Subject: Left robot hand for the teaching laboratories, 200 a year

Dear colleagues,

We buy equipment for the robotics laboratories of the public universities. We are preparing a tender for a five-fingered dexterous left hand that goes on the small robot arms they already own. Students will use it to grasp everyday objects made for people, so it should be close to a human hand in shape. We expect to call off 200 a year.

The arm has an ISO 9409-1-31.5-4-M5 tool flange. Its cable ends in an M8 A-coded four-pin socket with CAN and 24 V, 3 A at most. All drives and electronics must lie beyond that flange. It may be 260 mm long overall, 115 mm wide over palm and fingers with the thumb aside, and 1.0 kg in mass. No wires may hang outside it.

Each fingertip must press with 10 N and the thumb's tip with 15 N, and the thumb must be able to meet each fingertip. Empty, every digit must close fully within 1.5 s. The arm's stop circuit cuts the 24 V, and the hand must then keep hold of what it has. Students also need to read how hard each tip presses and where each digit stands, straight after switching on.

The rooms are dry. A laboratory technician must be able to exchange a damaged finger with hand tools, without sending the hand back.

Bids above 9,000 euros a hand will score no points for price. We know that you are a precision machining shop with two fitters. The contract pays for no tooling beyond 15,000 euros in all, so please plan for that.

Kind regards,
Laboratory procurement

## Design

## What 10 N at a fingertip asks for

The hand needs three joints in every finger, yet 9,000 euros won't carry a motor for every joint. I plan 16 joints: three in each finger and four in the thumb.

The hard load case is a straight finger pressed at its extreme end. First the middle of its pad, which lies 83, 44 and 17 mm from the three pins. If the outer joints follow the base, each degree at the base turns them 1.02 and 0.88 degrees. The base drive then sees a lever of 83 + 45 + 15 = 143 mm, so 10 N needs 1.43 N m, and the return springs add 0.03. At the extreme end, 9 mm further out, the lever is 92 + 54 + 23 = 169 mm, so 10 N needs 1.69 + 0.03 = 1.72 N m.

The thumb's worst cases lie at its extreme end, at its straightest. A sideways push needs 15 N × 104 mm = 1.56 N m about the upright axis. A push on the pad has a lever of 69 + 0.85 × 34 = 98 mm at the middle joint, so it needs 1.47 + 0.02 = 1.49 N m.

## Where seven motors fit

| Choice | Alternative | Why it loses |
|---|---|---|
| Seven motors; couplers tie the outer joints | A motor in each of 16 joints | 16 × 30 g = 480 g against 210 g; a 48 mm motor can't lie in a 27 mm link; cost |
| Motors in the palm | Motors in a forearm | With this palm and these fingers, 229.5 + 48 = 278 mm, over the 260 allowed |
| Worm drives | Spur gears with brakes | Seven brakes to buy, fit and wire |
| Four equal finger modules | Four finger lengths | Four sets of links and fixtures for 200 hands |

Each finger stands on a knuckle block, which also holds its motor, worm and cord drum. The blocks are 16 mm wide, at a pitch of about 21 mm. Palm and fingers come to about 100 mm in width. The ring and little fingers fan out by 6 and 9.5 degrees. The thumb's two cord drives lie across the heel of the hand, and its swing drive lies across the palm below its root.

## From motor to cord

The coreless motor gives 0.0125 N m/A × (0.35 − 0.015) A = 4.2 mN m. Behind a 35:1 head at 81 % that is 119 mN m.

A single-start worm and a 20-tooth wheel follow, at 45 %. The cord winds at a radius of 3.25 mm: 0.119 × 20 × 0.45 × 0.93 / 0.00325 = 306 N. With 5 % lost in the pins and a lever of 6.35 mm, the finger's base gets 1.84 N m against the 1.72 needed. The lever falls to 5.9 mm when closed, but there the load's own lever has fallen further. A 28:1 head would give 1.48 N m, and only 8.6 N at the finger's extreme end.

The worm's lead angle is atan(0.7/8.4) = 4.8 degrees, so it holds without current. The price is more than half of the power. A thrust ball bearing takes the worm's push.

The cord is 0.7 mm braided UHMWPE, an endless loop that pulls with two strands. It is threaded under a dowel in the spool, so slack can't free it. I count on about 950 N for the loop, still to be tested. The controller limits each motor to its rated 0.35 A, so at these efficiencies no drive pulls its cord with more than 306 N; what a knock adds against a locked worm has to be worked out.

## Couplers instead of more cords

A finger's cord bends only its base joint. A crossed coupler in each of its two links ties the next joint to the one before, so a pinched fingertip can't buckle backward.

With a bent tip blocked at the current limit, I estimate 676 N in the first coupler; a limit of 0.43 A would make that 837 N. Beside the hole its foot eye has (4.4 − 2.12) × 1.6 = 3.65 mm², so it bears 185 MPa on average and several times that at the hole's edge. That is too much for bronze, so it is of hardened steel. The second coupler carries less than half as much and stays bronze. Every bending joint has its own spring, which opens it and takes up the play.

## A thumb that swings across its own cords

Two cords must reach a thumb that swings through 118 degrees. Led in from the side, they would twist it. They turn upward over two sheaves and run through the carrier's hollow axle, along the swing axis.

They then press the carrier down with up to 306 + 306 = 612 N. A double-row bearing of 15 × 24 × 7 mm and 1,900 N static takes that. With the swing drive's load I estimate just under 55 % of its rating.

The swing uses a 44:1 head and a 26-tooth wheel: 0.149 × 26 × 0.45 = 1.74 N m against the 1.56 needed. A 35:1 head would give only 1.39 N m. The wheel's teeth bear 1.74 / 0.0091 = 191 N, or, with a form factor of 0.35, 191 / (5 × 0.7 × 0.35) = 156 MPa in bending at their roots, which is below the yield of aluminium bronze, 250 MPa or more; their wear is to be tested. The root's cord runs on a pulley of 6.5 mm radius and gives 1.79 N m. The curl's cord has a lever of 4.54 mm at the straight middle joint and gives 1.25 N m, which misses the 1.49 needed. Its anchor must move to give 5.4 mm there, and the closing time be calculated anew.

## Shapes for a machining shop without tooling money

| Pieces | Material | Process |
|---|---|---|
| Wrist flange, chassis, thumb drive block | Aluminium 6061-T6 | Milled |
| Arm adapter | Aluminium 6061-T6 | Turned, then milled |
| Knuckle blocks, links, tip cores | Aluminium 6061-T6, painted | Milled |
| Thumb seat, carrier, swing hub | Aluminium 7075-T6 | Seat milled; hub turned; carrier turned, then milled |
| Covers, shield, guards, keeper, grommets | PA12 | Powder printed |
| Pads, sleeve, caps | NBR | Moulded |
| First couplers, thumb root pin | 42CrMo4 | Machined, hardened |
| Other couplers, pulleys, sheaves, thimbles, spools, bushes | Phosphor bronze | Milled or turned |
| Controller and sensor boards | FR4 | Surface mounted |

Injection moulds for two covers would use up the tooling money at 200 a year, so the covers are printed with 1.8 mm walls. The money goes into six small rubber moulds; the pads' ends have 3.5 degrees of draft. The links' pockets have corners of 1.7 mm radius, which a 3 mm cutter can sweep. Pins press into the ears and turn in bronze bushes in the lugs.

Motors, worm sets, bearings, dowels, springs, magnets and sensors are bought.

## Leads and sensing

The M8 plug stands at the back of the wrist, clear of the arm's flange. A controller board behind the chassis carries seven motor bridges; a smaller board in front collects the sensors.

Each tip has a force sensor under its rubber. Seven magnets with Hall sensors give absolute angles, one for each finger and three for the thumb. The couplers fix the remaining joints. Finger leads run inside the links, with slack at each joint.

## Building it, and changing a finger

Each finger is built and run in on the bench with its drive. The flange takes the chassis, then come the thumb's drives, the thumb, the fingers, the boards and the covers.

To change a finger, the technician takes out four cover screws, unplugs the leads and removes two M2 screws from behind. Holes in the controller board let the key reach the screws that it covers. The finger comes away with its cord and drive.

## Check against the brief

| Target | Verdict |
|---|---|
| ISO flange, M8 plug | Met: four M5 holes on 31.5 mm, male A-coded plug with four pins; all drives and electronics lie beyond the flange |
| 260 mm long | Met: 229.5 mm |
| 115 mm wide | Met: about 100 mm |
| 1.0 kg | 0.86 kg estimated, without the releases named below; to be weighed with them |
| 10 N at a fingertip | 12.7 N calculated at the pad's middle and 10.7 N at the extreme end, finger straight; to be tested |
| 15 N at the thumb | Missed at the extreme end of a straight thumb: 12.6 N on the pad, until the curl's lever grows; 16.7 N calculated sideways; to be tested |
| Thumb meets each fingertip | To be tested |
| Closed in 1.5 s, empty | Met by calculation: fingers 1.25 s, swing 1.3 s, thumb curl with root 1.3 s, to be calculated anew with the curl's longer lever |
| Grip held without power | By the worms; to be tested under vibration; how far the cords' creep slackens it is to be worked out |
| 24 V, 3 A | Met by calculation: all seven motors at their limit take 7 × 0.35 = 2.45 A, and the logic about 0.05 A |
| Tip force and angles at switch-on | Angles met; the force sensors lie only under the middle of each pad, so their reading is to be calibrated and tested; a bent finger or thumb can exceed their 20 N, so they need a wider range or its drive a lower limit while it is bent |
| No outside wires | Met: they run inside links and palm; the thumb's lead makes a loose arch within its recess |
| Finger exchange with hand tools | Met: six M2 screws and two plugs |
| 9,000 euros; 15,000 for tooling | Not costed; seven motors, one finger module, printed covers and six small moulds serve them; parts, moulds and the two fitters' hours for 200 hands must be reckoned before we bid |

Weak spots, of which the first three stay open:

- The tip forces rest on assumed efficiencies. At the extreme end of a straight finger they have 7 % in hand, of which the finger's own weight can use up 1 %. If the test falls short, the fingers' heads need a higher ratio, for which their closing time leaves a fifth.
- The locked worms also keep hold of a trapped hand until power returns. Every drive therefore needs a release that a bystander can work by hand from outside the covers, without power; how it fits beside the worms, and what room and mass it costs, has to be worked out. This need is missed: the model that follows has no such release yet, and I won't pass it for manufacture until every drive has one.
- The thumb's cords bend the chassis between seat and drive block. I estimate 140 MPa there at the current limit, so the plate has no window under the seat. It yields at about 240 MPa, but fatigue at its screw holes isn't worked out yet; if that fails, the plate must be thicker.
- The joints are open, which suits dry rooms only.
- A new cord has to be spliced in place.

design.py (build123d, millimetres) builds the pieces and their assembly, and ends with product, the parts list, where each made piece names the folder of its shop programs. Its other words: bodies: what moves as one, the first standing still; joins: how the copies of a body hold; joints: a tree, each at 0 in the pose drawn; stops: copies that meet at the end of a range; loops: pins that close a linkage; couples: gears, screws, belts and cables; springs: their two ends; cables: drawn only; order: each copy with the way it comes from, and how far; show: about six seconds of the product at work; stands: false if it is held, hung or bolted down; mounted: what a wall, door or bench holds; yearly: how many are made in a year; spec: the ratings, loads, sizes and flows of such a product; drives: what moves each axis; tools: tool points with their payload. Part 1 of 3:

FILE: design.py
"""A left hand with 16 joints, moved by six tendon drives and one swing drive in its palm."""

import functools
import math
from bisect import bisect
from collections import defaultdict, namedtuple
from itertools import accumulate

from build123d import *


# ---------------------------------------------------------------- digits
# A digit's frame: x along its pins, y toward its back, z toward its tip.
FINGERS = {"index": (-33, 134, -0.5), "middle": (-11.5, 137.5, 0), "ring": (9, 133, 6), "little": (30.5, 127.5, 9.5)}  # base pin's x and z, fan angle
SWING_X, SWING_Y, THUMB_Z = -18, -16, 67.5  # the thumb's upright axis, and the height of its root pin
THUMB_POSE = dict(swing=20, root=0, middle=14, end=31)  # swing is counted from the palm's plane
FINGER_BEND = 80  # of the base joint; the couplers then give 88 at the middle joint and 90 at the end
# These are the hinges' own ranges; the thumb's end follows its middle, from 19 to 90. With nothing in the hand the thumb comes to lie on the palm first, and its drive stops on current
THUMB_RANGE = dict(swing=(10, 128), root=(0, 75), middle=(0, 85))

GAP = 0.3  # between the round end of a link and its neighbour
SIDE_PLAY = 0.15  # between an ear and its lug
BACK_WALL = 1.4
CORNER, HOLLOW = 1.7, 2.5  # inside corners of milled pockets, and of outlines
PIN_D, SMALL_PIN_D = 3, 2  # hardened dowels
LEAD_IN, SMALL_LEAD_IN, BURR = 0.3, 0.15, 0.05  # chamfer at the mouth of a hole; the small one where walls are thin; a tumbled edge where a shoulder leaves no room
PRESS, GLUE_GAP, RUNNING = 0.04, 0.03, 0.03  # interference where one made piece is pressed into another, play where a piece is bonded, and play on a pin
PIN_FIT, JOURNAL_FIT = 0.02, 0.006  # interference of a dowel in its hole, and a made pin's oversize (m6)
PIN_SIZES = {PIN_D: PIN_D, SMALL_PIN_D: SMALL_PIN_D + PIN_FIT}  # the small dowels are bought oversize, and take the smallest reamer
PIN_HOLE, SMALL_PIN_HOLE = (size - PIN_FIT for size in PIN_SIZES.values())
SMALL_PIN_EYE = 2.07  # of what turns on them
SLOT, ROOT_SLOT, LUG = 6, 8.2, 2  # room between two lugs, and a lug's thickness
BUSH_SEATS = {PIN_D: 4.2, SMALL_PIN_D: 3}  # each lug holds a greased bronze bush, through which its pin slips
TONGUE = SLOT + 2 * LUG
FORK = TONGUE + 2 * SIDE_PLAY
ROOT_FORK = FORK + ROOT_SLOT - SLOT
HEEL_FROM = 2  # the flats on the ears that stop a driven joint begin this far from the pin


class Joint(namedtuple("Joint", "r web ears pin")):
    """Radius of ears and lugs, depth of the fork, width over the ears, and the pin."""

    floor = property(lambda j: j.r + GAP)
    back = property(lambda j: j.floor + BACK_WALL)


BASE = Joint(7, 9.5, 16, PIN_D)
MIDDLE = Joint(6, 7.2, 14, PIN_D)
END = Joint(5.3, 6.5, 14, SMALL_PIN_D)
ROOT = BASE._replace(web=7.3, ears=15.4)
ROOT_EAR_R, ROOT_LUG_R = 5, 6
ROOT_HEAD = (4.6, 0.8)  # dark head of the thumb's root pin
SPOT_FACE = (7, 0.2)  # a shallow ring round the thumb's middle pin

# A cord bends a digit's first joint. A coupler crosses each link beyond it, from the lugs before it to the ears after it, and so ties the next joint to that one.
# Its foot and its head, each as (y, z) from the pin of the joint where it stands, and its eyes' outside and bore
Coupler = namedtuple("Coupler", "foot head eye bore")
COUPLER_W, COUPLER_T, EYE_D, COUPLER_HUB_D = 2.2, 1.6, 3.8, 3.2
# A finger's first coupler holds both outer joints against the grip. It is of hardened steel; its eyes are greased, and their play leaves room for the quench
STEEL_EYE_D, STEEL_EYE_BORE = 4.4, 2.12
FIRST_COUPLER = Coupler((3.1, 3.7), (-4.1, 1.9), STEEL_EYE_D, STEEL_EYE_BORE)
SECOND_COUPLER, THUMB_COUPLER = Coupler((1.9, 3.6), (-3.5, 1.9), EYE_D, SMALL_PIN_EYE), Coupler((3, 3.2), (-3.9, 3.2), EYE_D, SMALL_PIN_EYE)
FINGER_ANCHOR, CURL_ANCHOR = (-6.1, 5.3), (-4.7, 2.9)  # pins across the ears, on whose thimbles the cords are hitched
ROOT_STUD, ROOT_ANCHOR = (4.7, 1.7), (2.8, -5.3)  # the thumb's root spring hangs between them; the anchor, in the lugs of its first link, also holds the root cord
STUD_L = 5  # the stud ends beside the root pulley, which keeps the spring's loop on it
MIDDLE_HOOK = (2.4, -4.3)  # a pin in the lugs of a finger's second link, on which its middle spring hangs

# Length from pin to pin, its two joints, where its pad begins, its width and its palm face under the pad;
# the small pins (y, z) through its ears, its body and its lugs, and the next link's pin that passes in front of its lugs
Link = namedtuple("Link", "length lower upper pad_from width neck ear_pins body_pins lug_pins passing")
FIRST = Link(39, BASE, MIDDLE, 12, 13, 5.5, (FINGER_ANCHOR,), ((3, 30),), (SECOND_COUPLER.foot,), FIRST_COUPLER.head)
SECOND = Link(27, MIDDLE, END, 8.5, 13, 3.9, (FIRST_COUPLER.head,), (), (MIDDLE_HOOK,), SECOND_COUPLER.head)
THUMB_FIRST = Link(35, ROOT, BASE, 6.5, 15.4, 7, (), (), (THUMB_COUPLER.foot, ROOT_ANCHOR), CURL_ANCHOR)
THUMB_SECOND = Link(37, BASE, MIDDLE, 10.5, 14, 5.5, (CURL_ANCHOR,), ((3, 28.2),), (), THUMB_COUPLER.head)
# Length, its joint, palm face and width of its core, where the core narrows and where it ends, the sensor's seat (y, end), the nail's nose radius, the coupler's pin
Tip = namedtuple("Tip", "length joint neck width narrows core seat nose ear_pin")
FINGERTIP = Tip(26, END, 3.4, 12.8, 10, 12.5, (-1.5, 20.5), 3, SECOND_COUPLER.head)
THUMB_TIP = Tip(34, MIDDLE, 5.5, 13.2, 11.6, 14.5, (-4, 24), 4, THUMB_COUPLER.head)
NAIL_Y = 2.5  # face of a tip's back plate, on which its cap lies
EAR_RISE, EAR_SWEEP = 0.9, 0.4  # a tip's ear runs on this far past the coupler's pin, and the pad before it keeps this much further off

# Rubber, as rows of z, half width and palm face
FIRST_PAD = [(12, 8.4, -8.3), (15, 8.6, -8.8), (21, 8.6, -9), (27, 8.3, -8.7), (31, 8, -7.9), (32.7, 7.8, -7.1)]
SECOND_PAD = [(8.5, 7.8, -7), (11, 7.9, -7.5), (16, 8, -7.6), (19.5, 7.9, -7), (21.5, 7.8, -5.6), (22.5, 7.7, -4.7)]
FINGER_CAP = [(4.5, 7.4, -4.7), (5.5, 7.7, -5.6), (8, 8, -7.1), (11, 7.7, -7.3), (16, 6.8, -6.3), (21, 5.3, -4.1), (24, 3.9, -1.6), (25.5, 2.4, 0.4), (26, 1, 1.7)]
THUMB_SLEEVE = [(6.5, 9, -8.6), (12, 9.3, -9.6), (20, 9.4, -10.4), (27, 9.3, -10.5), (32, 8.8, -9.9), (35.5, 8, -9)]
THUMB_PAD = [(10.5, 8.6, -8.5), (14, 8.9, -10), (20, 9, -10.8), (26, 8.8, -10), (29.5, 8.5, -8.2), (30.7, 8.4, -7.3)]
THUMB_CAP = [(6.3, 8.1, -6.4), (9, 8.4, -8.1), (14, 8.6, -9.3), (20, 8.3, -9.8), (26, 7.4, -9), (30, 6.2, -6.6), (32.5, 4.6, -3.4), (33.7, 2.8, -0.2), (34, 1.4, 1.4)]
SLEEVE_FLANKS, SLEEVE_BACK, SLEEVE_TONGUE = 26.8, 10.4, 8  # its flanks end there, and two tongues run on over the joint

# Between the lugs the coupler lies on the left, and the spring behind the magnet and its sensor on the right
CORD_D, LEAD_D, LINK_LEAD_D, MOTOR_LEAD_D, SUPPLY_D = 0.7, 0.8, 1.2, 1.6, 2.2
MAGNET_D, MAGNET_T, MAGNET_BORE, MAGNET_GAP = 5, 1.5, 3.05, 0.2  # the joint's pin slips through it, and it is bonded there, further from the lug than the joint's side play
HALL = (1.6, 3, 3)  # angle sensor (SOT-23-6) on its carrier
HALL_AT, ROOT_HALL_AT = (3.5, -4.6), (0, -4.4)  # its place (y, z) from the pin
TOUCH = (5, 1, 6.5)
THIMBLE_D, THIMBLE_WAIST, CORD_GROOVE = 4.1, 2.9, 1.5  # every groove takes a cord's two strands side by side
FINGER_CORD_X, CURL_X = 3.75, -1.6  # the cords' grooves on their thimbles
# On the thumb's root pin, from the left: the curl cord's pulley, the root cord's, and the magnet. Radii are to the middle of the cord
CURL_R, ROOT_R, PULLEY_T, RIM, PULLEY_PLAY, PULLEY_HUB_D = 2.75, 6.5, 2.2, 0.45, 0.05, 4.4
CURL_PULLEY_X = PULLEY_PLAY - ROOT_SLOT / 2
ROOT_PULLEY_X = CURL_PULLEY_X + PULLEY_T + PULLEY_PLAY
ROOT_HUB_L = ROOT_SLOT / 2 - MAGNET_GAP - MAGNET_T - PULLEY_PLAY - ROOT_PULLEY_X - PULLEY_T
KEEPER_GAP, KEEPER_T, KEEPER_ARC = 0.25, 1, (225, 290)  # keepers stand a third of a cord off a rim


LOOP_EYE, TAPER = 2.2, 3  # the last coils at each end of an extension spring taper to a small loop, which bends less than a full one
SHEAR_MODULUS, YOUNG_MODULUS = 81500, 206000  # music wire


class Spring(namedtuple("Spring", "wire outer coils initial shank")):
    """An extension spring: its initial tension in N, and the straight shank between its lower loop and its coils."""

    mean = property(lambda s: s.outer - s.wire)
    loop = property(lambda s: LOOP_EYE + s.wire)
    rate = property(lambda s: SHEAR_MODULUS * s.wire ** 4 / 8 / ((s.coils - 2 * TAPER) * s.mean ** 3 + 2 * TAPER * ((s.mean + s.loop) / 2) ** 3))
    free = property(lambda s: (s.coils + 1) * s.wire + 2 * LOOP_EYE + s.shank)


class Twist(namedtuple("Twist", "wire outer turns preload joint bend")):
    """A torsion spring on a tip's pin, which bending winds tighter; it is wound by preload degrees at the joint's straightest, and drawn at bend."""

    mean = property(lambda s: s.outer - s.wire)
    rate = property(lambda s: math.radians(YOUNG_MODULUS * s.wire ** 4 / (64 * s.mean * s.turns)))


# Every joint has its own spring, which outweighs all beyond it. So each coupler and bush always bears the way that a grip loads it, and their play stays taken up
# Force from straight to closed, and the moment at straight against that of the weight beyond, in N and N mm:
# finger base 7.5 to 14, 24 against 18; middle 3.5 to 7, 6.4 against 4.1; curl 4.7 to 7, 14 against 10; thumb root 10 to 21, 47 against 23 (40 with the curl cord's pull).
# Closed, the loops bear at most 50 % of the wire's strength in bending, and the coils 36 % in shear
PULL_SPRINGS = {"Return spring": Spring(0.6, 4, 32, 3, 0), "Middle spring": Spring(0.45, 3.6, 22, 1, 2.5), "Root spring": Spring(0.7, 5.2, 17, 4, 10), "Curl spring": Spring(0.45, 4, 27, 1, 0)}
# A fingertip has 1.6 to 3.1 N mm against 0.7, the thumb's tip 2.8 to 7.3 against 1.7; closed, they bear 49 % in bending
TIP_SPRINGS = {"Fingertip spring": Twist(0.3, 3.2, 9, 90, END, 0), "Thumb tip spring": Twist(0.4, 5, 5, 45, MIDDLE, THUMB_POSE["end"])}
SPRING_X, MIDDLE_SPRING_X, ROOT_SPRING_X = 0.9, 0.7, (1.4, 0.6)
TIP_SPRING_X, LEG_REACH, LEG_PRESS = -1.15, 5.2, 0.2  # where its coils begin; its legs press on the back walls of both links, so far from the pin

# ---------------------------------------------------------------- drives
# A drive's frame: x along the wheel's axis, z along the worm, origin in the wheel's middle.
# Worms and wheels are catalogue sets: a hardened and ground worm, and a throated wheel of aluminium bronze. At 153 N on a spool wheel's tooth the flanks bear 460 MPa, and at 192 N on the swing wheel's 515 at most
MODULE, PRESSURE_ANGLE, BACKLASH = 0.7, 20, 0.08
WORM_D = 8.4  # pitch diameter; one start, right hand
LEAD = math.pi * MODULE
LEAD_ANGLE = math.degrees(math.atan(MODULE / WORM_D))  # under 5 degrees: the worm locks
SPOOL_TEETH, SWING_TEETH, WHEEL_T, THROAT = 20, 26, 5, 0.2  # THROAT: the wheel's rim stands this far over the tips at its middle
WHEEL_BORE, SWING_WHEEL_BORE = 6, 12
SPOOL_CENTRES, SWING_CENTRES = (MODULE * SPOOL_TEETH + WORM_D) / 2, (MODULE * SWING_TEETH + WORM_D) / 2
DRUM_R, DRUM_FLANGE_D, DRUM_X, DRUM_FLARE = 3.25, 13, 4.15, 0.5  # DRUM_R: to the middle of the cord; the outer flange flares, as the thumb's cords run in aslant
SPOOL_FROM, SPOOL_FLANGE_TO, SPOOL_TO, HUB_D = -2.7, 6, 6.2, 5
ANCHOR_R, ANCHOR_L, ANCHOR_AT = 4.7, 3.5, -85  # a dowel through both flanges holds the cord's loop; with the digit straight it stands at this angle from the worm
WORM_THREAD, WORM_HUB, WORM_HUB_D, WORM_ROOM_D = (-4.6, 4.4), -8.6, 6.6, 10.2
THRUST_BEARING = (3, 8, 3.5)  # F3-8M, 590 N static: one at each end that a worm is pushed toward, where a bush alone takes its side load
MOTOR_D, MOTOR_L, HEAD_L, ENCODER_D, ENCODER_L = 12, 48, 15.5, 8, 3.5
SHAFT_D, SHAFT_L, SHAFT_FLAT = 3, 8.5, 1
COLLAR_END, SLIT, CLAMP_Z, CLAMP_Y = -18, 3.6, -14.5, 1
WHEEL_ROOM, WHEEL_FLOORS, WHEEL_PLAY = 8.8, (6.7, 8.2), 0.1  # half the length of a wheel's pocket; its floor beside the worm's bush, and at the mesh
WHEEL_Y, WHEEL_Z = -3.9, -16.4  # a finger's spool from its base pin
DRUM_ROOF = 7.8  # a finger's pocket ends this far above its axle, and leaves a web under the lug; the wheel rises on between the lugs
MOTOR_Y = WHEEL_Y + SPOOL_CENTRES
BLOCK_W, BLOCK_FRONT, BLOCK_BACK = 16, -7, 15
BLOCK_SCREWS, BLOCK_THREAD, THUMB_THREAD = ((5.8, -11), (-5.8, -24)), 5.3, 7.5
CORD_WAY = (5.3, -2.3, -11.9, -5.5)  # in the block's front, where cord and lead leave the joint: half width, floor, from z to z
GUARD_T, GUARD_FOOT, GUARD_REACH = 1, 10.2, 3
TWIN_X, TWIN_Z, TWIN_PITCH, TWIN_END, TWIN_CHEEK, TWIN_HALF = 21, 30.5, 14, 10.2, 12.5, 14.5  # the thumb's two tendon drives lie across the heel of the hand
TWIN_SCREWS = (-8, 4)
# One coreless motor of 12 x 29 behind a two-stage planetary head: its constant in N m/A, its winding, and its idle, rated and limited current.
# That gives 4.2 mN m at 12500 rpm, 5.5 W out of 8.2 W, and 17600 rpm without load
MOTOR_CONSTANT, MOTOR_OHMS, IDLE_AMPS, MOTOR_AMPS, LIMIT_AMPS, HEAD_EFFICIENCY = 0.0125, 20, 0.015, 0.35, 0.35, 0.81
SUPPLY_VOLTS, SUPPLY_DROP = 24, 0.7  # the drop is in diode and bridge
MOTOR_TORQUE = MOTOR_CONSTANT * (MOTOR_AMPS - IDLE_AMPS)
RATED_RPM, IDLE_RPM = ((SUPPLY_VOLTS - SUPPLY_DROP - MOTOR_OHMS * amps) / MOTOR_CONSTANT * 30 / math.pi for amps in (MOTOR_AMPS, IDLE_AMPS))
GEARMOTORS = {"Tendon gearmotor": 35, "Thumb gearmotor": 44}  # for all six cords, and for the thumb's swing
WORM_EFFICIENCY, SPOOL_EFFICIENCY, PIN_EFFICIENCY = 0.45, 0.93, 0.95  # the last for each pulley, and for a finger's pins together
PEAK = (LIMIT_AMPS - IDLE_AMPS) / (MOTOR_AMPS - IDLE_AMPS)  # the torque at the bridges' current limit over the rated one
FINGER_KG, THUMB_KG = 1, 1.5  # at a tip
STUB_L, SET_SCREW_L = 10, 3


class Thrust(namedtuple("Thrust", "inner outer")):
    """Whether a worm has a thrust bearing against the gearhead's case, and one at its far end."""

    face = property(lambda t: WORM_HUB - (THRUST_BEARING[2] if t.inner else GAP))
    bush = property(lambda t: WORM_THREAD[1] + (THRUST_BEARING[2] if t.outer else GAP))


FINGER_THRUST, TWIN_THRUST, SWING_THRUST = Thrust(True, False), Thrust(False, True), Thrust(True, True)  # a cord only pulls

SWING_Z = 49.5  # the swing wheel's middle
# Double-row angular contact ball bearing 3802, 1900 N static; where its rings face each other. All three thumb drives at their current limit load it to just under 55 % of that
SWING_BEARING, SWING_RINGS, SWING_BEARING_Z = (15, 24, 7), (17.9, 21.4), 37.5
HUB_FOOT, HUB_FLANGE_D = 38.6, 17.4  # a hub on the carrier's axle, under the wheel, fills the bearing's bore
SWING_MAGNET, SWING_HALL_X = (17, 2), 12
TOWER_R, TOWER_RELIEF = 13.3, (21.8, 37.1)
SEAT_FOOT, SEAT_TOP, SEAT_END, SEAT_FRONT, COLLAR_TOP, COLLAR_FRONT = 35.1, 55.3, 20.5, 1.5, 56.9, 10.8
SEAT_STEPS = ((17, 42.4), (19.3, 44))  # from these y on, its underside rises to these z, round the thumb's upper tendon motor
# The swing motor's clamp: a slit from below, from this x and y up to this z, and a saw cut from the front, which frees its jaw from the tower: from x, its width, and to y
SEAT_SLIT, SEAT_CUT = (11.5, 10, 45.5), (13.5, 1, 15.5)
SEAT_SCREWS, SEAT_CLAMP, SEAT_CLAMP_SUNK = (-8, 12.5), (17.5, 40.5), 3.4
AXLE_BORE, AXLE_SLOTS, NECK_D, TABLE_D, TABLE_T = 8, ((1, 47.5), (2.3, 53)), 14, 16, 3.2  # the bore is drawn out so far to the rear, down to these z
TOOTH_W, TOOTH_R, STOP_ENDS = 4, 13.5, (9, 20)  # a tooth on the table meets a boss of the seat at each end of the swing; the bosses' faces run between these x
# The thumb's cords turn up into the axle over two sheaves that hang under the seat, so that the carrier takes no side pull
SHEAVE_R, SHEAVE_Z, SHEAVE_T, SHEAVE_RIM, SHEAVE_GROOVE, SHEAVE_PLAY = 3.6, 33.5, 2.8, 0.9, 2, 0.1
HANGER, HANGER_FOOT, HANGER_WINDOW = (-3.5, 11, 8), 27.4, (-2.5, 9.5)  # its cheeks from and to along the cords, and half width; the window over the sheaves from and to

# ---------------------------------------------------------------- wrist and palm
BOSS_D, BOSS_H = 50, 8.5
PLATE_W, PLATE_FRONT, PLATE_BACK, PLATE_R, PLATE_TOP = 62, -24, 27, 8, 15.5
BOSS_CLOCK, BOSS_STEP, RADIAL_Z = 15, 30, 4  # radial screws, large and small in turn
ADAPTER_D, ADAPTER_H, ADAPTER_PLAY = 44, 7.5, 0.02
ISO_CIRCLE, ISO_FLANGE, ISO_PIN = 31.5, 40, 5  # ISO 9409-1-31.5-4-M5
ISO_RECESS, ADAPTER_BORE = 1.5, 20  # the adapter is centred on the flange's rim
KEY_R, KEY_ANGLE, KEY_PROUD, KEY_NOTCH = 20, 240, 3, (3.3, 3.5)  # a dowel in the boss and a notch in the adapter's rim let the hand seat one way only
WELL, WELL_FLOOR = (-18, 18, -14, 10), 9  # room for the supply lead: x0, x1, y0, y1
PLUG_Z, PLUG_PAD, PLUG_PAD_TOP = 13.7, 13, 19.8  # the supply plug stands out at the back of the wrist, clear of the arm's flange
PLUG_D, PLUG_PITCH, PLUG_TAIL, PLUG_CUPS, PLUG_HEX, PLUG_NOSE = 8, 0.5, 5, 3, (10, 3), 7  # M8 to IEC 61076-2-104
UPRIGHT_W, UPRIGHT_T, UPRIGHT_TOP = 44, 5, 27.5
FOOT_SCREWS, FOOT_PIN_X, FOOT_Z = (-17.5, -8, 8, 17.5), -1, 22
FOOT_EDGE, FOOT_PIN_EYE = PLATE_TOP + 0.5, 3.02  # the chassis slips on its dowel, and its edge stands clear of the plate
FOOT_NOTCH_D = 10  # in that edge, round the plug's tunnel: the wires pass it however the plug is clocked

CHASSIS_FRONT, CHASSIS_BACK, BOARD_Y = 13.6, 18.6, 19.6
COVER_POSTS = ((-22.3, 121), (37, 88), (-36, 50), (35.5, 36))
SHIELD_POSTS = ((-23, 68), (-23, 93))
BOARD = (2, 91.5, 60, 51, 1.2)  # controller board: middle x and z, width, height, thickness
BOARD_HOLES = ((-26.5, 22), (26.5, 22), (-26.5, -7), (13, -7))
# Its sockets (x, y, turn), open toward the edge; the board's x runs against the hand's
SOCKETS = {"index": (24.5, -22.3, 0), "middle": (14.5, -22.3, 0), "ring": (4.5, -22.3, 0), "link": (-4.5, -22.3, 0), "little": (-13.5, -22.3, 0),
           "swing": (-23.5, -22.3, 0), "root": (26.8, -13, 90), "curl": (26.8, -3, 90), "supply": (26, 10, 90)}
BOARD_CORNER, BOARD_HOLE_D = 1.5, 2.2
HEAT_PAD, HEAT_PAD_T = (44, 8, -14.5), 1.2  # width, height, its y on the board, and its thickness before the board squeezes it
SENSOR_BOARD = (14, 77, 38, 28, 1.2)
SENSOR_HOLES, STANDOFF_L = ((-1.6, -1), (15.6, -9.5)), 20
SENSOR_SOCKETS = {"index": (-13.5, 10.6, 180), "middle": (-4.5, 10.6, 180), "ring": (4.5, 10.6, 180), "little": (13.5, 10.6, 180), "thumb": (-13.5, -10.6, 0), "link": (-4.5, -10.6, 0)}
SOCKET_MOUTH, SOCKET_H = 2.6, 3
# Where the leads lie between their ends
KNUCKLE_WAY = [(-1.5, -3.1, -4), (-3.7, -3.9, -7.2), (-4.6, -7.3, -10.8), (-4.7, -8, -16), (-4.7, -8, -26)]  # from a finger's base pin, past its drum guard
SENSOR_WAYS = {"index": [(-31, -9.5, 101.5), (-8, -10, 100)], "middle": [(-10, -10.5, 105), (5, -10.5, 100)], "ring": [(7, -9.5, 102), (16, -9.5, 97)], "little": [(25.5, -9, 96)],
               "thumb": [(-17.3, -2, 73), (-16.7, -2, 61.5), (-10, -2.4, 58.2), (-3, -4.5, 58.2), (0, -8.5, 60)],
               "swing": [(3.1, -15.3, 53.7), (3.7, -12.5, 56.5), (1.5, -9.6, 60.5)], "link": [(9.3, -4.3, 58), (8.3, 8, 59.5), (7, 16.7, 59.5)]}
# A motor's lead leaves its encoder sideways, at this angle from the drive's x
MOTOR_WAYS = {"index": (0, [(-22.8, 10.2, 59), (-21.6, 19.3, 60.6)]), "middle": (180, [(-21, 11.3, 61.6), (-17, 20, 60)]), "ring": (90, [(1.2, 16, 59.2), (0, 21, 61)]), "little": (90, [(17.7, 18.6, 53.8), (16.8, 22.7, 57.5)]),
              "swing": (90, [(39.5, 17, 51), (33, 22.3, 56)]),
              "root": (90, [(-34.2, 16, 38.2), (-32.5, 21, 42), (-28.5, 23, 50), (-35.5, 22.5, 71)]), "curl": (90, [(-34.2, 16, 25), (-32, 21, 33), (-26, 23.5, 47), (-31, 20.3, 62), (-36, 21, 79)])}
SUPPLY_WAY = [(0, 12, 13), (-3, 3, 12.5), (-11, -3.5, 15), (-21, -5, 22), (-32.3, -4.5, 27), (-41, 3, 32), (-42.5, 14, 38), (-43, 20.3, 50), (-39, 20, 66), (-37.3, 19.8, 85), (-34.5, 21.4, 97.5)]
CHASSIS = [(-29, FOOT_EDGE), (29, FOOT_EDGE), (38.7, 33), (38.7, 39), (36.5, 44), (36.5, 57), (40, 63), (40, 92), (39, 108), (38, 118.3), (21, 121.2), (17, 124.4), (0, 126.3),
           (-2, 129.9), (-21, 129.9), (-23.5, 126.3), (-41.7, 126.3), (-41.7, 104), (-38, 95), (-38, 70), (-39.5, 58), (-39.5, 47), (-32, 42), (-32, 22)]
LEAD_WINDOWS, LEAD_WINDOW, WINDOW_R = ((-19.5, 60.2), (3.5, 60.2), (21.5, 53.2)), (15, 6.5), 2.6  # a motor's plug passes them
GROMMET_WALL, GROMMET_PLAY = 1, 0.15
WINDOWS = (*((x - LEAD_WINDOW[0] / 2, x + LEAD_WINDOW[0] / 2, z - LEAD_WINDOW[1] / 2, z + LEAD_WINDOW[1] / 2) for x, z in LEAD_WINDOWS),
           (-5, 23, 85, 96))  # the last for lightness: x0, x1, z0, z1. Under the thumb's seat the plate stays whole, as the thumb's cords bend it there
POST_D, SEAT_PLAY, COVER_SCREW_Y = 5, 0.05, 21.6

WALL = 1.8
PALM = [(PLATE_TOP, -33, 33, 21.5, 26.8), (21, -40.5, 36.5, 21.5, 27), (29, -46.5, 41.2, 20.5, 27.2), (39, -49.3, 44.7, 19.5, 27.3), (49, -49.5, 46.2, 18.5, 27.3),
        (58, -47, 46.5, 16.5, 27.3), (72, -43, 46.2, 15.5, 27.3), (91, -41.7, 44.3, 15.7, 27.3), (100, -44, 43.4, 16.3, 27.3), (108, -45.8, 42.6, 16.7, 27.3),
        (118, -45.8, 42, 16.2, 27), (127, -45.5, 41.3, 14.6, 25), (135, -45, 40.6, 12.8, 20), (142, -44.5, 40, 11, 13)]
FRONT_FULLNESS, BACK_FULLNESS = 4.5, 7
MOUNDS = ((-19, 44, 20, 22, 14), (25, 40, 18, 24, 4))  # ball of the thumb and of the little finger: x, z, reach in x and z, height
CREASES = (((-7.8, 52.5), (-3.2, 37), (0.3, 20)), ((13.5, 55), (7, 39), (2.6, 20)))
CREASE_TOP_R, CREASE_FOOT_R, CREASE_DEPTH = 3, 0.9, 0.8
SEAM_W, SEAM_DEPTH = 0.6, 0.5  # the groove in which the covers meet
SCALLOPS = [(-50, 124.5), (-42, 123.7), (-34, 123.3), (-28, 126), (-23, 128.8), (-18, 127.6), (-13, 126.7), (-7, 128.4), (-2.5, 129), (1.5, 124), (7, 121.7),
            (12, 123), (16.5, 124.6), (21, 119.5), (27, 116.7), (34, 116.8), (42, 116), (50, 115)]
KNUCKLE_LINE = [(-50, 120), (-44, 126.5), (-36, 134.5), (-20, 140.5), (0, 140.5), (20, 135.5), (36, 129), (50, 121)]  # top of the back cover
RECESS = [(-54, 105), (-46, 101.5), (-40, 98.3), (-31, 97.5), (-23, 97.3), (-16.3, 93.5), (-12, 85.5), (-10.2, 76), (-9.3, 65), (-10.3, 57.6), (-17, 55.1), (-30, 54.8), (-42, 55), (-54, 55.5)]
RECESS_EDGE_R = 3
SHIELD, SHIELD_T = [(-45.5, 56), (-20.3, 56), (-20.3, 95.7), (-24, 97), (-41.7, 97), (-41.2, 88), (-42.5, 72)], 1.5
LIPS = ((2, 24, 112), (1, 24, 46))  # on the back cover: column of PALM, from z to z

# Metric screws: clearance hole, counterbore and its depth, countersink; the M5 has a low head (DIN 7984)
M2, M3, M5 = (namedtuple("Screw", "d clear bore deep sink")(*s) for s in ((2, 2.4, 4.2, 2.2, 4.5), (3, 3.4, 6, 3.2, 6.8), (5, 5.5, 9, 3.7, 11.3)))
INSERT_D, INSERT_L = 3, 4

DOWN, UP = (Align.CENTER, Align.CENTER, Align.MAX), (Align.CENTER, Align.CENTER, Align.MIN)


# ---------------------------------------------------------------- shared geometry
def polar(r, degrees):
    return r * math.cos(math.radians(degrees)), r * math.sin(math.radians(degrees))


def swung(point, degrees):
    """A point (y, z) of a link, with its joint bent."""
    return polar(math.hypot(*point), math.degrees(math.atan2(point[1], point[0])) + degrees)


def side(x):
    """The y-z plane at x; it extrudes toward +x."""
    return Plane.YZ.offset(x)


def front(y):
    """The x-z plane at y; it extrudes toward the palm."""
    return Plane.XZ.offset(-y)


def span(plane, u0, u1, v0, v1, r=0):
    """A rectangle from corner to corner."""
    with BuildSketch(plane) as sketch:
        with Locations(((u0 + u1) / 2, (v0 + v1) / 2)):
            Rectangle(abs(u1 - u0), abs(v1 - v0))
        if r:
            fillet(sketch.vertices(), r)
    return sketch.sketch


def discs(plane, spots, d):
    with BuildSketch(plane) as sketch:
        with Locations(*spots):
            Circle(d / 2)
    return sketch.sketch


def shape(plane, corners, r=0):
    """A polygon, with all its corners rounded by r."""
    turning = sum(a[0] * b[1] - a[1] * b[0] for a, b in zip(corners, [*corners[1:], corners[0]]))
    with BuildSketch(plane) as sketch:
        Polygon(*corners[::1 if turning > 0 else -1], align=None)
        if r:
            fillet(sketch.vertices(), r)
    return sketch.sketch


def both_ends(spots, half):
    """The mouths of cross holes at (y, z), in the faces at x = -half and half."""
    return [Pos(way * half, y, z) * Rot(0, way * 90, 0) for y, z in spots for way in (-1, 1)]


def mirrored(right):
    return [*right, *((-u, v) for u, v in right[::-1])]


def at_corners(sketch, *spots):
    return [v for v in sketch.vertices() if any(math.dist((v.X, v.Y), s) < 0.01 for s in spots)]


def blend(rows, count):
    """Rows at even steps, on curves that pass through the given ones and never overshoot them."""
    steps = [math.hypot(b[0] - a[0], max(abs(v - u) for u, v in zip(a[1:], b[1:]))) for a, b in zip(rows, rows[1:])]
    rates = [[(v - u) / h for u, v in zip(a, b)] for a, b, h in zip(rows, rows[1:], steps)]
    slopes = [rates[0], *([2 * p * q / (p + q) if p * q > 0 else 0 for p, q in zip(a, b)] for a, b in zip(rates, rates[1:])), rates[-1]]
    starts, out = [0, *accumulate(steps)], []
    for i in range(count):
        s = i * starts[-1] / (count - 1)
        k = min(bisect(starts, s), len(steps)) - 1
        t, h = (s - starts[k]) / steps[k], steps[k]
        out.append([(1 + 2 * t) * (1 - t) ** 2 * a + t * (1 - t) ** 2 * h * p + t * t * (3 - 2 * t) * b + t * t * (t - 1) * h * q
                    for a, b, p, q in zip(rows[k], rows[k + 1], slopes[k], slopes[k + 1])])
    return out


def arch(z, x0, x1, y0, rise, fullness, spans=12):
    """A full, rounded arch from x0 to x1 that stands on y0 and rises by rise(x)."""
    fine = []
    for k in range(301):
        c, s = polar(1, k * 0.6)
        x = (x0 + x1) / 2 - (x1 - x0) / 2 * math.copysign(abs(c) ** (2 / fullness), c)
        fine.append(Vector(x, y0 + rise(x) * (abs(s) ** (2 / fullness) if 0 < k < 300 else 0), z))
    run = [0, *accumulate((b - a).length for a, b in zip(fine, fine[1:]))]
    spots = [(bisect(run, s := run[-1] * k / spans) - 1, s) for k in range(1, spans)]
    points = [fine[0], *(fine[i] + (fine[i + 1] - fine[i]) * ((s - run[i]) / (run[i + 1] - run[i])) for i, s in spots), fine[-1]]
    way = Vector(0, math.copysign(run[-1] / spans, rise(x0)), 0)
    return Edge.make_spline(points, [way, -way], parameters=list(range(spans + 1)), scale=False)


def closed(edge):
    return Wire([edge, Edge.make_line(edge @ 1, edge @ 0)])


def barrel(rows, widest, fullness, back=None):
    """A rubber body through rows. It is widest at y = widest, and flat there unless back gives (y, fullness) of its rear."""
    wires = []
    for z, half, face in blend(rows, 16):
        palm = arch(z, -half, half, widest, lambda x: face - widest, fullness)
        wires.append(Wire([palm, arch(z, -half, half, widest, lambda x: back[0] - widest, back[1])]) if back else closed(palm))
    return Solid.make_loft(wires)


# ---------------------------------------------------------------- links
def ear_edges(j, start=180):
    """An ear from its palm side round to its back: round in front, with a flat heel behind, which stops a driven joint at straight."""
    sole = j.floor if j is BASE else j.r
    heel_end = (math.sqrt(j.back ** 2 - sole ** 2), -sole)
    with BuildLine() as ear:
        RadiusArc(polar(j.r, start), (0, -j.r), -j.r)
        Polyline((0, -j.r), *[(HEEL_FROM, -sole)] * (j is BASE), heel_end)
        RadiusArc(heel_end, (j.back, 0), -j.back)
    return ear.edges()


def lug_relief(j, pin, d=SMALL_PIN_D):
    """What a lug gives up in front, where a pin or thimble of diameter d in the next link's ears swings past."""
    far, keep_off = 2 * BASE.back, max(CORNER, d / 2 + GAP)
    angle, lug = math.degrees(math.atan2(pin[1], pin[0])), math.hypot(*pin) - d / 2 - KEEPER_GAP
    edge = Vector(polar(keep_off, angle - 90))
    with BuildSketch() as relief:
        Polygon(edge, edge + polar(far, angle), (-far, -j.floor), (0, -j.floor), (0, 0), align=None)
        Circle(lug, mode=Mode.SUBTRACT)
    with BuildSketch() as rounded:
        add(relief.sketch)
        offset(amount=-CORNER)
        offset(amount=CORNER)
    return rounded.sketch


@functools.cache
def link_outline(link):
    """A link from the side."""
    lower, upper, top = link.lower, link.upper, link.length
    throat, hollow = (-link.neck, top - upper.floor), (-link.neck, link.pad_from + 2.5)
    with BuildSketch() as outline:
        with BuildLine():
            if lower is ROOT:  # the thumb's root narrows to a round nose
                nose = CenterArc((0, 0), ROOT_EAR_R, 200, 130)
                Polyline(nose @ 1, (lower.back, link.pad_from - 0.5), (upper.back, top - upper.r), (upper.r, top))
                Polyline(nose @ 0, (-link.neck, link.pad_from - 2), throat)
            else:
                if link is FIRST:  # a flat under the cord's anchor lands on the block when the finger is closed
                    toe = [swung((-run, -lower.floor), -FINGER_BEND) for run in (HEEL_FROM, -BLOCK_FRONT - GAP)]
                    add(ear_edges(lower, 270 - FINGER_BEND))
                    Polyline(polar(lower.r, 270 - FINGER_BEND), *toe, (-lower.r, link.pad_from))
                else:
                    add(ear_edges(lower))
                    Line((-lower.r, 0), (-lower.r, link.pad_from))
                Polyline((lower.back, 0), (lower.back, link.pad_from), (upper.back, top - upper.r), (upper.r, top))
                Polyline((-lower.r, link.pad_from), hollow, throat)
            ThreePointArc((upper.r, top), (0, top + upper.r), (-upper.r, top))
            Polyline((-upper.r, top), (-upper.r / 2, top - upper.r / 2), throat)
        make_face()
        if lower is not ROOT:
            fillet(at_corners(outline, hollow), HOLLOW)
        add(Pos(0, top) * lug_relief(upper, link.passing), mode=Mode.SUBTRACT)
    return outline.sketch


def cross_holes_of(link):
    """Each is (name, spots, diameter, width, chamfer). A lug's pin before the joint stands close to the shoulder."""
    top = link.length
    holes = [("the joint pin's hole", [(0, 0)], PIN_SIZES[link.lower.pin] - PIN_FIT, link.lower.ears, LEAD_IN), ("the bushes' seats", [(0, top)], BUSH_SEATS[link.upper.pin], TONGUE, SMALL_LEAD_IN),
             ("the hole in the ears", link.ear_pins, SMALL_PIN_HOLE, link.lower.ears, SMALL_LEAD_IN), ("the spring pin's hole", link.body_pins, SMALL_PIN_HOLE, link.width, LEAD_IN),
             *(("the hole in the lugs" if z > 0 else "the anchor's hole", [(y, top + z)], SMALL_PIN_HOLE, TONGUE, SMALL_LEAD_IN if z > 0 else BURR) for y, z in link.lug_pins)]
    return [hole for hole in holes if hole[1]]


def link_part(link):
    lower, upper, top = link.lower, link.upper, link.length
    fork, far = ROOT_FORK if lower is ROOT else FORK, 2 * BASE.back
    with BuildPart() as part:
        extrude(side(0) * link_outline(link), amount=lower.ears / 2, both=True)
        for way in (-1, 1):
            if link.width < lower.ears:  # seats of the pad's flanks
                extrude(span(side(way * link.width / 2), -far, far, link.pad_from, 2 * top), amount=way * far, mode=Mode.SUBTRACT)
            extrude(span(side(way * TONGUE / 2), -far, far, top - upper.floor, 2 * top), amount=way * far, mode=Mode.SUBTRACT)  # shoulders
        # fork, open to the back up to the hood that covers the joint
        extrude(span(front(lower.floor), -fork / 2, fork / 2, -far, lower.web, CORNER), amount=far, mode=Mode.SUBTRACT)
        extrude(span(front(far), -fork / 2, fork / 2, -far, hood(lower), CORNER), amount=far, mode=Mode.SUBTRACT)
        # channel for coupler, spring and lead
        if lower is ROOT:
            extrude(span(front(upper.floor), -ROOT_SLOT / 2, ROOT_SLOT / 2, 0, top - upper.floor - 0.4, CORNER), amount=far, mode=Mode.SUBTRACT)
        else:  # it passes under a bridge
            extrude(span(Plane.XY, -SLOT / 2, SLOT / 2, BACK_WALL - lower.r, lower.floor, CORNER), amount=link.pad_from + 2.5, mode=Mode.SUBTRACT)
        extrude(span(front(upper.floor), -SLOT / 2, SLOT / 2, link.pad_from, 2 * top, CORNER), amount=far, mode=Mode.SUBTRACT)
        extrude(span(front(far), -SLOT / 2, SLOT / 2, top - upper.r / 2, 2 * top, CORNER), amount=far, mode=Mode.SUBTRACT)
        for _, spots, d, width, lead_in in cross_holes_of(link):
            with Locations(*both_ends(spots, width / 2)):
                CounterSinkHole(d / 2, d / 2 + lead_in, width / 2, 90)
    return part.part


def hood(j):
    """Where the back wall of a fork begins."""
    return ROOT_LUG_R + GAP if j is ROOT else 1


def make_first_finger_link():
    return link_part(FIRST)


def make_second_finger_link():
    return link_part(SECOND)


def make_first_thumb_link():
    return link_part(THUMB_FIRST)


def make_second_thumb_link():
    with BuildPart() as link:
        add(link_part(THUMB_SECOND))
        for way in (-1, 1):
            extrude(discs(side(way * BASE.ears / 2), [(0, 0)], SPOT_FACE[0]), amount=-way * SPOT_FACE[1], mode=Mode.SUBTRACT)
    return link.part


@functools.cache
def tip_outline(tip):
    """A tip from the side: ear, core, sensor seat and nail."""
    j, (seat_y, seat_end), end = tip.joint, tip.seat, tip.length - 0.8
    corner = (-j.r, tip.ear_pin[1] + EAR_RISE)
    throat = (-tip.neck, corner[1] + max(j.r - tip.neck, 1.5))
    with BuildSketch() as outline:
        with BuildLine():
            add(ear_edges(j))
            Polyline((-j.r, 0), corner, throat, (-tip.neck, tip.core - 2), (seat_y, tip.core + 0.5), (seat_y, seat_end), (NAIL_Y, seat_end + 1.5), (NAIL_Y, end), (NAIL_Y + 1.8, end))
            Line((j.back, 0), (j.back, tip.core))
            TangentArc((j.back, tip.core), (NAIL_Y + 1.8, end), tangent=(0, 1))
        make_face()
        fillet(at_corners(outline, corner), CORNER)
        fillet(at_corners(outline, (seat_y, tip.core + 0.5), (NAIL_Y, seat_end + 1.5), throat), HOLLOW)
    return outline.sketch


def nail_outline(tip):
    end, half = tip.length - 0.8, tip.width / 2
    nose = Vector(0, end - tip.nose) + polar(tip.nose, 25)
    with BuildSketch() as outline:
        with BuildLine():
            Polyline((0, -BASE.back), (BASE.back, -BASE.back), (BASE.back, tip.core - 2), (half, tip.core - 2), (half, tip.core))
            TangentArc((half, tip.core), nose, tangent=(0, 1))
            RadiusArc(nose, (0, end), -tip.nose)
            mirror(about=Plane.YZ)
        make_face()
    return outline.sketch


def core_outline(tip):
    """What stands in front of the nail, inside the cap."""
    half, seat = tip.width / 2, TOUCH[0] / 2 + 0.8
    right = [(BASE.back, -BASE.back), (BASE.back, tip.joint.floor), (half, tip.joint.floor), (half, tip.narrows), (half - 1.4, tip.core + 0.5), (seat, tip.seat[1] - 2), (seat, tip.length)]
    return shape(Plane.XY, mirrored(right))


@functools.cache
def tip_blank(tip):
    j, far = tip.joint, 2 * BASE.back
    with BuildPart() as part:
        extrude(side(0) * tip_outline(tip), amount=j.ears / 2, both=True)
        for way in (-1, 1):
            extrude(span(side(way * tip.width / 2), -far, far, j.floor, 2 * tip.length), amount=way * far, mode=Mode.SUBTRACT)
        extrude(front(0) * nail_outline(tip), amount=far, both=True, mode=Mode.INTERSECT)
        extrude(span(front(NAIL_Y), -far, far, 0, 2 * tip.length) - front(NAIL_Y) * core_outline(tip), amount=far, dir=(0, -1, 0), mode=Mode.SUBTRACT)
    return part.part


def tip_holes(tip):
    j = tip.joint
    return [("the joint pin's hole", [(0, 0)], PIN_SIZES[j.pin] - PIN_FIT, j.ears, LEAD_IN), ("the hole in the ears", [tip.ear_pin], SMALL_PIN_HOLE, j.ears, SMALL_LEAD_IN)]


def tip_part(tip):
    j, far = tip.joint, 2 * BASE.back
    with BuildPart() as part:
        add(tip_blank(tip))
        extrude(span(front(j.floor), -FORK / 2, FORK / 2, -far, j.web, CORNER), amount=far, mode=Mode.SUBTRACT)
        extrude(span(front(far), -FORK / 2, FORK / 2, -far, hood(j), CORNER), amount=far, mode=Mode.SUBTRACT)
        extrude(span(front(j.floor), -SLOT / 2, SLOT / 2, 0, tip.core + 1, CORNER), amount=far, mode=Mode.SUBTRACT)  # way of the touch sensor's lead
        for _, spots, d, width, lead_in in tip_holes(tip):
            with Locations(*both_ends(spots, width / 2)):
                CounterSinkHole(d / 2, d / 2 + lead_in, width / 2, 90)
    return part.part


def make_fingertip():
    return tip_part(FINGERTIP)


def make_thumb_tip():
    return tip_part(THUMB_TIP)


# ---------------------------------------------------------------- rubber
PAD_WIDEST, PAD_DRAFT, PAD_TRIM = 1, 3.5, 0.5


def between_ends(z0, z1, parting):
    """From z0 to z1; in front of the mould's parting both ends lean inward."""
    far = 2 * BASE.back
    lean = (far + parting) * math.tan(math.radians(PAD_DRAFT))
    return shape(side(0), [(far, z0), (far, z1), (parting, z1), (-far, z1 - lean), (-far, z0 + lean), (parting, z0)])


@functools.cache
def pad_room(link):
    """What a pad leaves free: its link, all behind it, and the next joint."""
    far = 2 * BASE.back
    with BuildPart() as room:
        extrude(side(0) * link_outline(link), amount=link.width / 2, both=True)
        extrude(span(side(0), 0, far, 0, 2 * link.length), amount=link.width / 2, both=True)
        extrude(shape(side(0), [(link.lower.back, 0), (link.lower.back, link.pad_from - 1), (link.upper.back, link.length - link.upper.r), (link.upper.back, link.length), (far, link.length), (far, 0)]), amount=far, both=True)
        extrude(span(side(0), -link.neck, far, link.length - link.upper.floor, 2 * link.length), amount=far, both=True)
        extrude(discs(side(0), [(0, link.length)], 2 * (link.upper.floor + EAR_SWEEP)) & span(side(0), -far, -link.neck, 0, 2 * link.length), amount=far, both=True)
    return room.part


def pad_body(link, rows):
    (z0, *first), *middle, (z1, *last) = rows
    with BuildPart() as body:
        add(barrel([(z0 - PAD_TRIM, *first), *middle, (z1 + PAD_TRIM, *last)], PAD_WIDEST, 4, (link.lower.back + 4.5, 3)))
        extrude(between_ends(z0, z1, PAD_WIDEST), amount=BASE.ears, both=True, mode=Mode.INTERSECT)
    return body.part


def pad_part(link, rows):
    with BuildPart() as pad:
        add(pad_body(link, rows))
        add(pad_room(link), mode=Mode.SUBTRACT)
    return pad.part


def make_first_finger_pad():
    return pad_part(FIRST, FIRST_PAD)


def make_second_finger_pad():
    return pad_part(SECOND, SECOND_PAD)


def make_thumb_pad():
    return pad_part(THUMB_SECOND, THUMB_PAD)


def sleeve_bore():
    link = THUMB_FIRST
    with BuildPart() as bore:
        extrude(span(Plane.XY.offset(-link.length), -link.width / 2, link.width / 2, -link.neck, link.lower.back), amount=3 * link.length)
    return bore.part


def sleeve_windows():
    """The flanks stop short of the next link's ears, the front tongue clears the cord's thimble, and the back stops short of the carrier."""
    far = 2 * BASE.back
    with BuildPart() as windows:
        extrude(span(side(0), -math.hypot(*CURL_ANCHOR) - THIMBLE_D / 2 - GAP, BASE.back + GAP, SLEEVE_FLANKS, 2 * THUMB_FIRST.length, 1), amount=far, both=True)
        for way in (-1, 1):
            extrude(span(side(way * SLEEVE_TONGUE / 2), -far, 0, SLEEVE_FLANKS, 2 * THUMB_FIRST.length), amount=way * far)
        extrude(span(side(0), BASE.back - GAP, far, 0, TABLE_D / 2 + 0.5), amount=far, both=True)
    return windows.part


def make_thumb_sleeve():
    with BuildPart() as sleeve:
        add(barrel(THUMB_SLEEVE, PAD_WIDEST, 5, (SLEEVE_BACK, 8)))
        add(sleeve_bore(), mode=Mode.SUBTRACT)
        add(sleeve_windows(), mode=Mode.SUBTRACT)
    return sleeve.part


def touch_at(tip):
    """Middle of the touch sensor's back."""
    return 0, tip.seat[0], tip.seat[1] - TOUCH[2] / 2 - 0.3


@functools.cache
def cap_room(tip):
    """What a cap leaves free: the core, the touch sensor with its lead, and the joint."""
    j, far, (_, y, z) = tip.joint, 2 * BASE.back, touch_at(tip)
    with BuildPart() as room:
        extrude(side(0) * tip_outline(tip), amount=far, both=True)
        extrude(front(0) * core_outline(tip), amount=far, both=True, mode=Mode.INTERSECT)
        extrude(span(front(0), -TOUCH[0] / 2 - 0.1, TOUCH[0] / 2 + 0.1, tip.core - 3, z + TOUCH[2] / 2 + 0.1), amount=TOUCH[1] - y)
        extrude(span(side(0), -tip.neck, far, -far, j.floor), amount=far, both=True)
        extrude(discs(side(0), [(0, 0)], 2 * j.floor), amount=far, both=True)
    return room.part


def cap_body(rows):
    (z0, *first), *rest = rows
    with BuildPart() as body:
        add(barrel([(z0 - PAD_TRIM, *first), *rest], NAIL_Y, 3.2))
        extrude(between_ends(z0, 2 * rest[-1][0], NAIL_Y + 1), amount=BASE.ears, both=True, mode=Mode.INTERSECT)
    return body.part


def cap_part(tip, rows):
    with BuildPart() as cap:
        add(cap_body(rows))
        add(cap_room(tip), mode=Mode.SUBTRACT)
    return cap.part


def make_fingertip_cap():
    return cap_part(FINGERTIP, FINGER_CAP)


def make_thumb_cap():
    return cap_part(THUMB_TIP, THUMB_CAP)


# ---------------------------------------------------------------- inside the joints
def turned(profile):
    """A solid of revolution about z, from its (r, z) corners."""
    with BuildPart() as part:
        revolve(shape(Plane.XZ, profile), Axis.Z)
    return part.part


def pulley_profile(cord, hub=0):
    """A pulley for the doubled cord at radius cord, with a hub that fills the pin up to the magnet."""
    bore, rim, bottom, flank = (PIN_D + RUNNING + PRESS) / 2, cord + RIM, cord - CORD_D / 2, (PULLEY_T - CORD_GROOVE) / 2
    end = [(PULLEY_HUB_D / 2, PULLEY_T), (PULLEY_HUB_D / 2, PULLEY_T + hub)] if hub else []
    return [(bore, 0), (rim, 0), (rim, flank), (bottom, flank), (bottom, PULLEY_T - flank), (rim, PULLEY_T - flank), (rim, PULLEY_T), *end, (bore, PULLEY_T + hub)]


def make_root_pulley():
    return turned(pulley_profile(ROOT_R, ROOT_HUB_L))


def make_curl_pulley():
    return turned(pulley_profile(CURL_R))


def make_cord_keeper():
    """Bonded to the carrier's left lug, it closes the grooves of both pulleys where their cords always lie."""
    inner = ROOT_R + RIM + KEEPER_GAP
    with BuildPart() as keeper:
        with BuildSketch(Plane.XZ.rotated((0, 0, KEEPER_ARC[0]))):
            lip, top = ROOT_PULLEY_X + ROOT_SLOT / 2 - KEEPER_GAP, ROOT_PULLEY_X + ROOT_SLOT / 2 + PULLEY_T
            Polygon((CURL_R + 2 * RIM, 0), (inner + KEEPER_T, 0), (inner + KEEPER_T, top), (inner, top), (inner, lip), (CURL_R + 2 * RIM, lip), align=None)
        revolve(axis=Axis.Z, revolution_arc=KEEPER_ARC[1] - KEEPER_ARC[0])
    return keeper.part

def make_cord_sheave():
    """Its round groove lets the cord lean as the thumb swings."""
    with BuildPart() as sheave:
        with BuildSketch(Plane.XZ):
            with Locations(((PIN_D + RUNNING + PRESS) / 2, 0)):
                Rectangle(SHEAVE_R + SHEAVE_RIM - (PIN_D + RUNNING + PRESS) / 2, SHEAVE_T, align=(Align.MIN, Align.CENTER))
            with Locations((SHEAVE_R - CORD_D / 2, 0)):
                SlotOverall(2 * SHEAVE_GROOVE, SHEAVE_GROOVE, align=(Align.MIN, Align.CENTER), mode=Mode.SUBTRACT)
        revolve(axis=Axis.Z)
    return sheave.part


THIMBLES = {"Finger thimble": (FORK / 2 - 0.1, FINGER_CORD_X), "Thumb thimble": (SLOT / 2 - 0.1, -CURL_X)}  # half its length, and where its grooves lie


def thimble_part(half, groove):
    """The cord is hitched on it, and it turns on the anchor pin. It has a groove at each end, so that it goes in either way round."""
    bore, steps = SMALL_PIN_EYE / 2, ((THIMBLE_D, -1), (THIMBLE_WAIST, -1), (THIMBLE_WAIST, 1), (THIMBLE_D, 1))
    return turned([(bore, -half), (THIMBLE_D / 2, -half), *((d / 2, z + way * CORD_GROOVE / 2) for z in (-groove, groove) for d, way in steps), (THIMBLE_D / 2, half), (bore, half)])


def make_finger_thimble():
    return thimble_part(*THIMBLES["Finger thimble"])


def make_thumb_thimble():
    return thimble_part(*THIMBLES["Thumb thimble"])


def bush_sizes(pin):
    """Bore and outside; pressed in, the bore closes to a running fit."""
    return PIN_SIZES[pin] + RUNNING + PRESS, BUSH_SEATS[pin] + PRESS


def make_bush():
    return tube(*bush_sizes(PIN_D), 0, LUG)


def make_small_bush():
    return tube(*bush_sizes(SMALL_PIN_D), 0, LUG)


class Tie(namedtuple("Tie", "coupler link pose")):
    """A coupler in its link, whose lower and upper joint are drawn bent by pose."""

    def pins(self, lower, upper):
        """Foot and head in the link's frame."""
        return Vector(0, *swung(self.coupler.foot, -lower)), Vector(0, *swung(self.coupler.head, upper)) + Vector(0, 0, self.link.length)

    @property
    def length(self):
        foot, head = self.pins(*self.pose)
        return (head - foot).length

    def follows(self, lower):
        """The upper joint's bend at a bend of the lower one."""
        to_foot, r = self.pins(lower, 0)[0] - Vector(0, 0, self.link.length), math.hypot(*self.coupler.head)
        apart = math.acos((r ** 2 + to_foot.length ** 2 - self.length ** 2) / (2 * r * to_foot.length))
        return math.degrees(math.atan2(to_foot.Z, to_foot.Y) - apart - math.atan2(*self.coupler.head[::-1]) + 3 * math.pi) % 360 - 180


TIES = {"First coupler": Tie(FIRST_COUPLER, FIRST, (0, 0)), "Second coupler": Tie(SECOND_COUPLER, SECOND, (0, 0)),
        "Thumb coupler": Tie(THUMB_COUPLER, THUMB_SECOND, (THUMB_POSE["middle"], THUMB_POSE["end"]))}
COUPLER_X = SLOT / 2 - SIDE_PLAY


def coupler_part(tie):
    """A slim tension link from its foot at z = 0; the hub at its head keeps it to the left of the slot."""
    with BuildPart() as coupler:
        with BuildSketch(side(-COUPLER_X)) as outline:
            Rectangle(COUPLER_W, tie.length, align=(Align.CENTER, Align.MIN))
            with Locations((0, 0), (0, tie.length)):
                Circle(tie.coupler.eye / 2)
            fillet([v for v in outline.vertices() if abs(abs(v.X) - COUPLER_W / 2) < 0.01], HOLLOW)
        extrude(amount=COUPLER_T)
        extrude(discs(side(-COUPLER_X), [(0, tie.length)], COUPLER_HUB_D), amount=2 * COUPLER_X)
        extrude(discs(side(-COUPLER_X), [(0, 0), (0, tie.length)], tie.coupler.bore), amount=2 * COUPLER_X, mode=Mode.SUBTRACT)
    return coupler.part


def make_first_coupler():
    return coupler_part(TIES["First coupler"])


def make_second_coupler():
    return coupler_part(TIES["Second coupler"])


def make_thumb_coupler():
    return coupler_part(TIES["Thumb coupler"])


def root_pin_profile():
    (head, high), r = ROOT_HEAD, (PIN_D + JOURNAL_FIT) / 2
    return [(0, -high), (head / 2 - 0.3, -high), (head / 2, 0.3 - high), (head / 2, 0), (r, 0), (r, ROOT.ears - 0.4), (r - 0.25, ROOT.ears), (0, ROOT.ears)]


def make_thumb_root_pin():
    return turned(root_pin_profile())


# ---------------------------------------------------------------- worms, wheels and spools
WORM_TIP_R, WORM_ROOT_R = WORM_D / 2 + MODULE, WORM_D / 2 - 1.25 * MODULE
SET_SCREW_Z = (WORM_HUB + WORM_THREAD[0]) / 2


def teeth(count, off):
    """A worm wheel's section so far off its middle, where the teeth rise round the worm; a tooth lies on the x axis."""
    rise = lambda r: r - math.sqrt(r ** 2 - off ** 2)
    pitch = MODULE * count / 2
    base, root, tip = pitch * math.cos(math.radians(PRESSURE_ANGLE)), pitch - 1.25 * MODULE + rise(WORM_TIP_R), pitch + MODULE + THROAT * bool(off)
    involute = lambda r: math.degrees(math.tan(a := math.acos(base / r)) - a)
    thick = 90 / count + math.degrees(rise(WORM_TIP_R) * math.tan(math.radians(PRESSURE_ANGLE)) / pitch) * 0.6
    foot = max(base, root + 0.2)
    flank = [(r, thick + involute(pitch) - involute(r)) for r in (foot, (foot + tip) / 2, tip)]
    with BuildSketch() as wheel:
        with BuildLine():
            for angle in (360 * k / count for k in range(count)):
                rising, falling = ([polar(r, angle + way * half) for r, half in flank] for way in (-1, 1))
                Polyline(falling[0], polar(root, angle + flank[0][1] + 0.3), polar(root, angle + 360 / count - flank[0][1] - 0.3), polar(foot, angle + 360 / count - flank[0][1]))
                ThreePointArc(*rising)
                Line(rising[2], falling[2])
                ThreePointArc(*falling)
        make_face()
    return wheel.face().outer_wire()


def worm_wheel(count, bore):
    twist = math.degrees(WHEEL_T / 2 * math.tan(math.radians(LEAD_ANGLE)) / (MODULE * count / 2))
    with BuildPart() as wheel:
        add(Solid.make_loft([Pos(0, 0, way * WHEEL_T / 2) * Rot(0, 0, way * twist) * teeth(count, way * WHEEL_T / 2) for way in (-1, 0, 1)]))
        Hole(bore / 2)
    return wheel.part


def groove_width(r):
    return LEAD / 2 + BACKLASH + 2 * (r - WORM_D / 2) * math.tan(math.radians(PRESSURE_ANGLE))


def make_worm():
    (foot, head), outer = WORM_THREAD, WORM_TIP_R + 0.2
    corners = [(WORM_ROOT_R, -1), (outer, -1), (outer, 1), (WORM_ROOT_R, 1)]
    with BuildPart() as groove:  # one turn, which begins on the side that faces the wheel
        with BuildLine() as turn:
            Helix(LEAD, LEAD, WORM_D / 2)
        sweep(shape(Plane.XZ, [(r, way * groove_width(r) / 2) for r, way in corners]), turn.line, is_frenet=True)
    with BuildPart() as worm:
        add(turned([(0, WORM_HUB), (WORM_HUB_D / 2, WORM_HUB), (WORM_HUB_D / 2, foot), (WORM_TIP_R, foot), (WORM_TIP_R, head - 0.6), (WORM_TIP_R - 1, head), (0, head)]))
        for k in range(-3, 3):
            add(Pos(0, 0, k * LEAD) * Rot(0, 0, -90) * groove.part, mode=Mode.SUBTRACT)
        Hole((SHAFT_D + PIN_FIT) / 2)
        extrude(discs(side(0), [(0, SET_SCREW_Z)], M2.d), amount=WORM_HUB_D, mode=Mode.SUBTRACT)
    return worm.part


def spool_profile():
    """From the knurled seat on which the wheel is pressed to the hub beyond the drum."""
    bore, seat, flange, drum = (PIN_D + RUNNING + PRESS) / 2, (WHEEL_BORE + PRESS) / 2, DRUM_FLANGE_D / 2, DRUM_R - CORD_D / 2
    near, far = DRUM_X - CORD_GROOVE / 2, DRUM_X + CORD_GROOVE / 2
    return [(bore, SPOOL_FROM), (seat - LEAD_IN, SPOOL_FROM), (seat, SPOOL_FROM + LEAD_IN), (seat, WHEEL_T / 2), (flange, WHEEL_T / 2), (flange, near), (drum, near), (drum, far), (flange, far + DRUM_FLARE),
            (flange, SPOOL_FLANGE_TO), (HUB_D / 2, SPOOL_FLANGE_TO), (HUB_D / 2, SPOOL_TO), (bore, SPOOL_TO)]


def make_spool():
    """It runs on a fixed axle. Its flanges, its drum and the anchor dowel close an eye, which the cord's loop cannot leave, taut or slack."""
    with BuildPart() as spool:
        add(turned(spool_profile()))
        with Locations((ANCHOR_R, 0, SPOOL_FLANGE_TO)):
            CounterSinkHole(SMALL_PIN_HOLE / 2, SMALL_PIN_HOLE / 2 + BURR, ANCHOR_L, 90)
    return spool.part


GUARD_FACE, GUARD_BORE, GUARD_R = BLOCK_FRONT - WHEEL_Y, DRUM_FLANGE_D / 2 + KEEPER_GAP, MODULE * (SPOOL_TEETH + 2) / 2 + THROAT + GAP
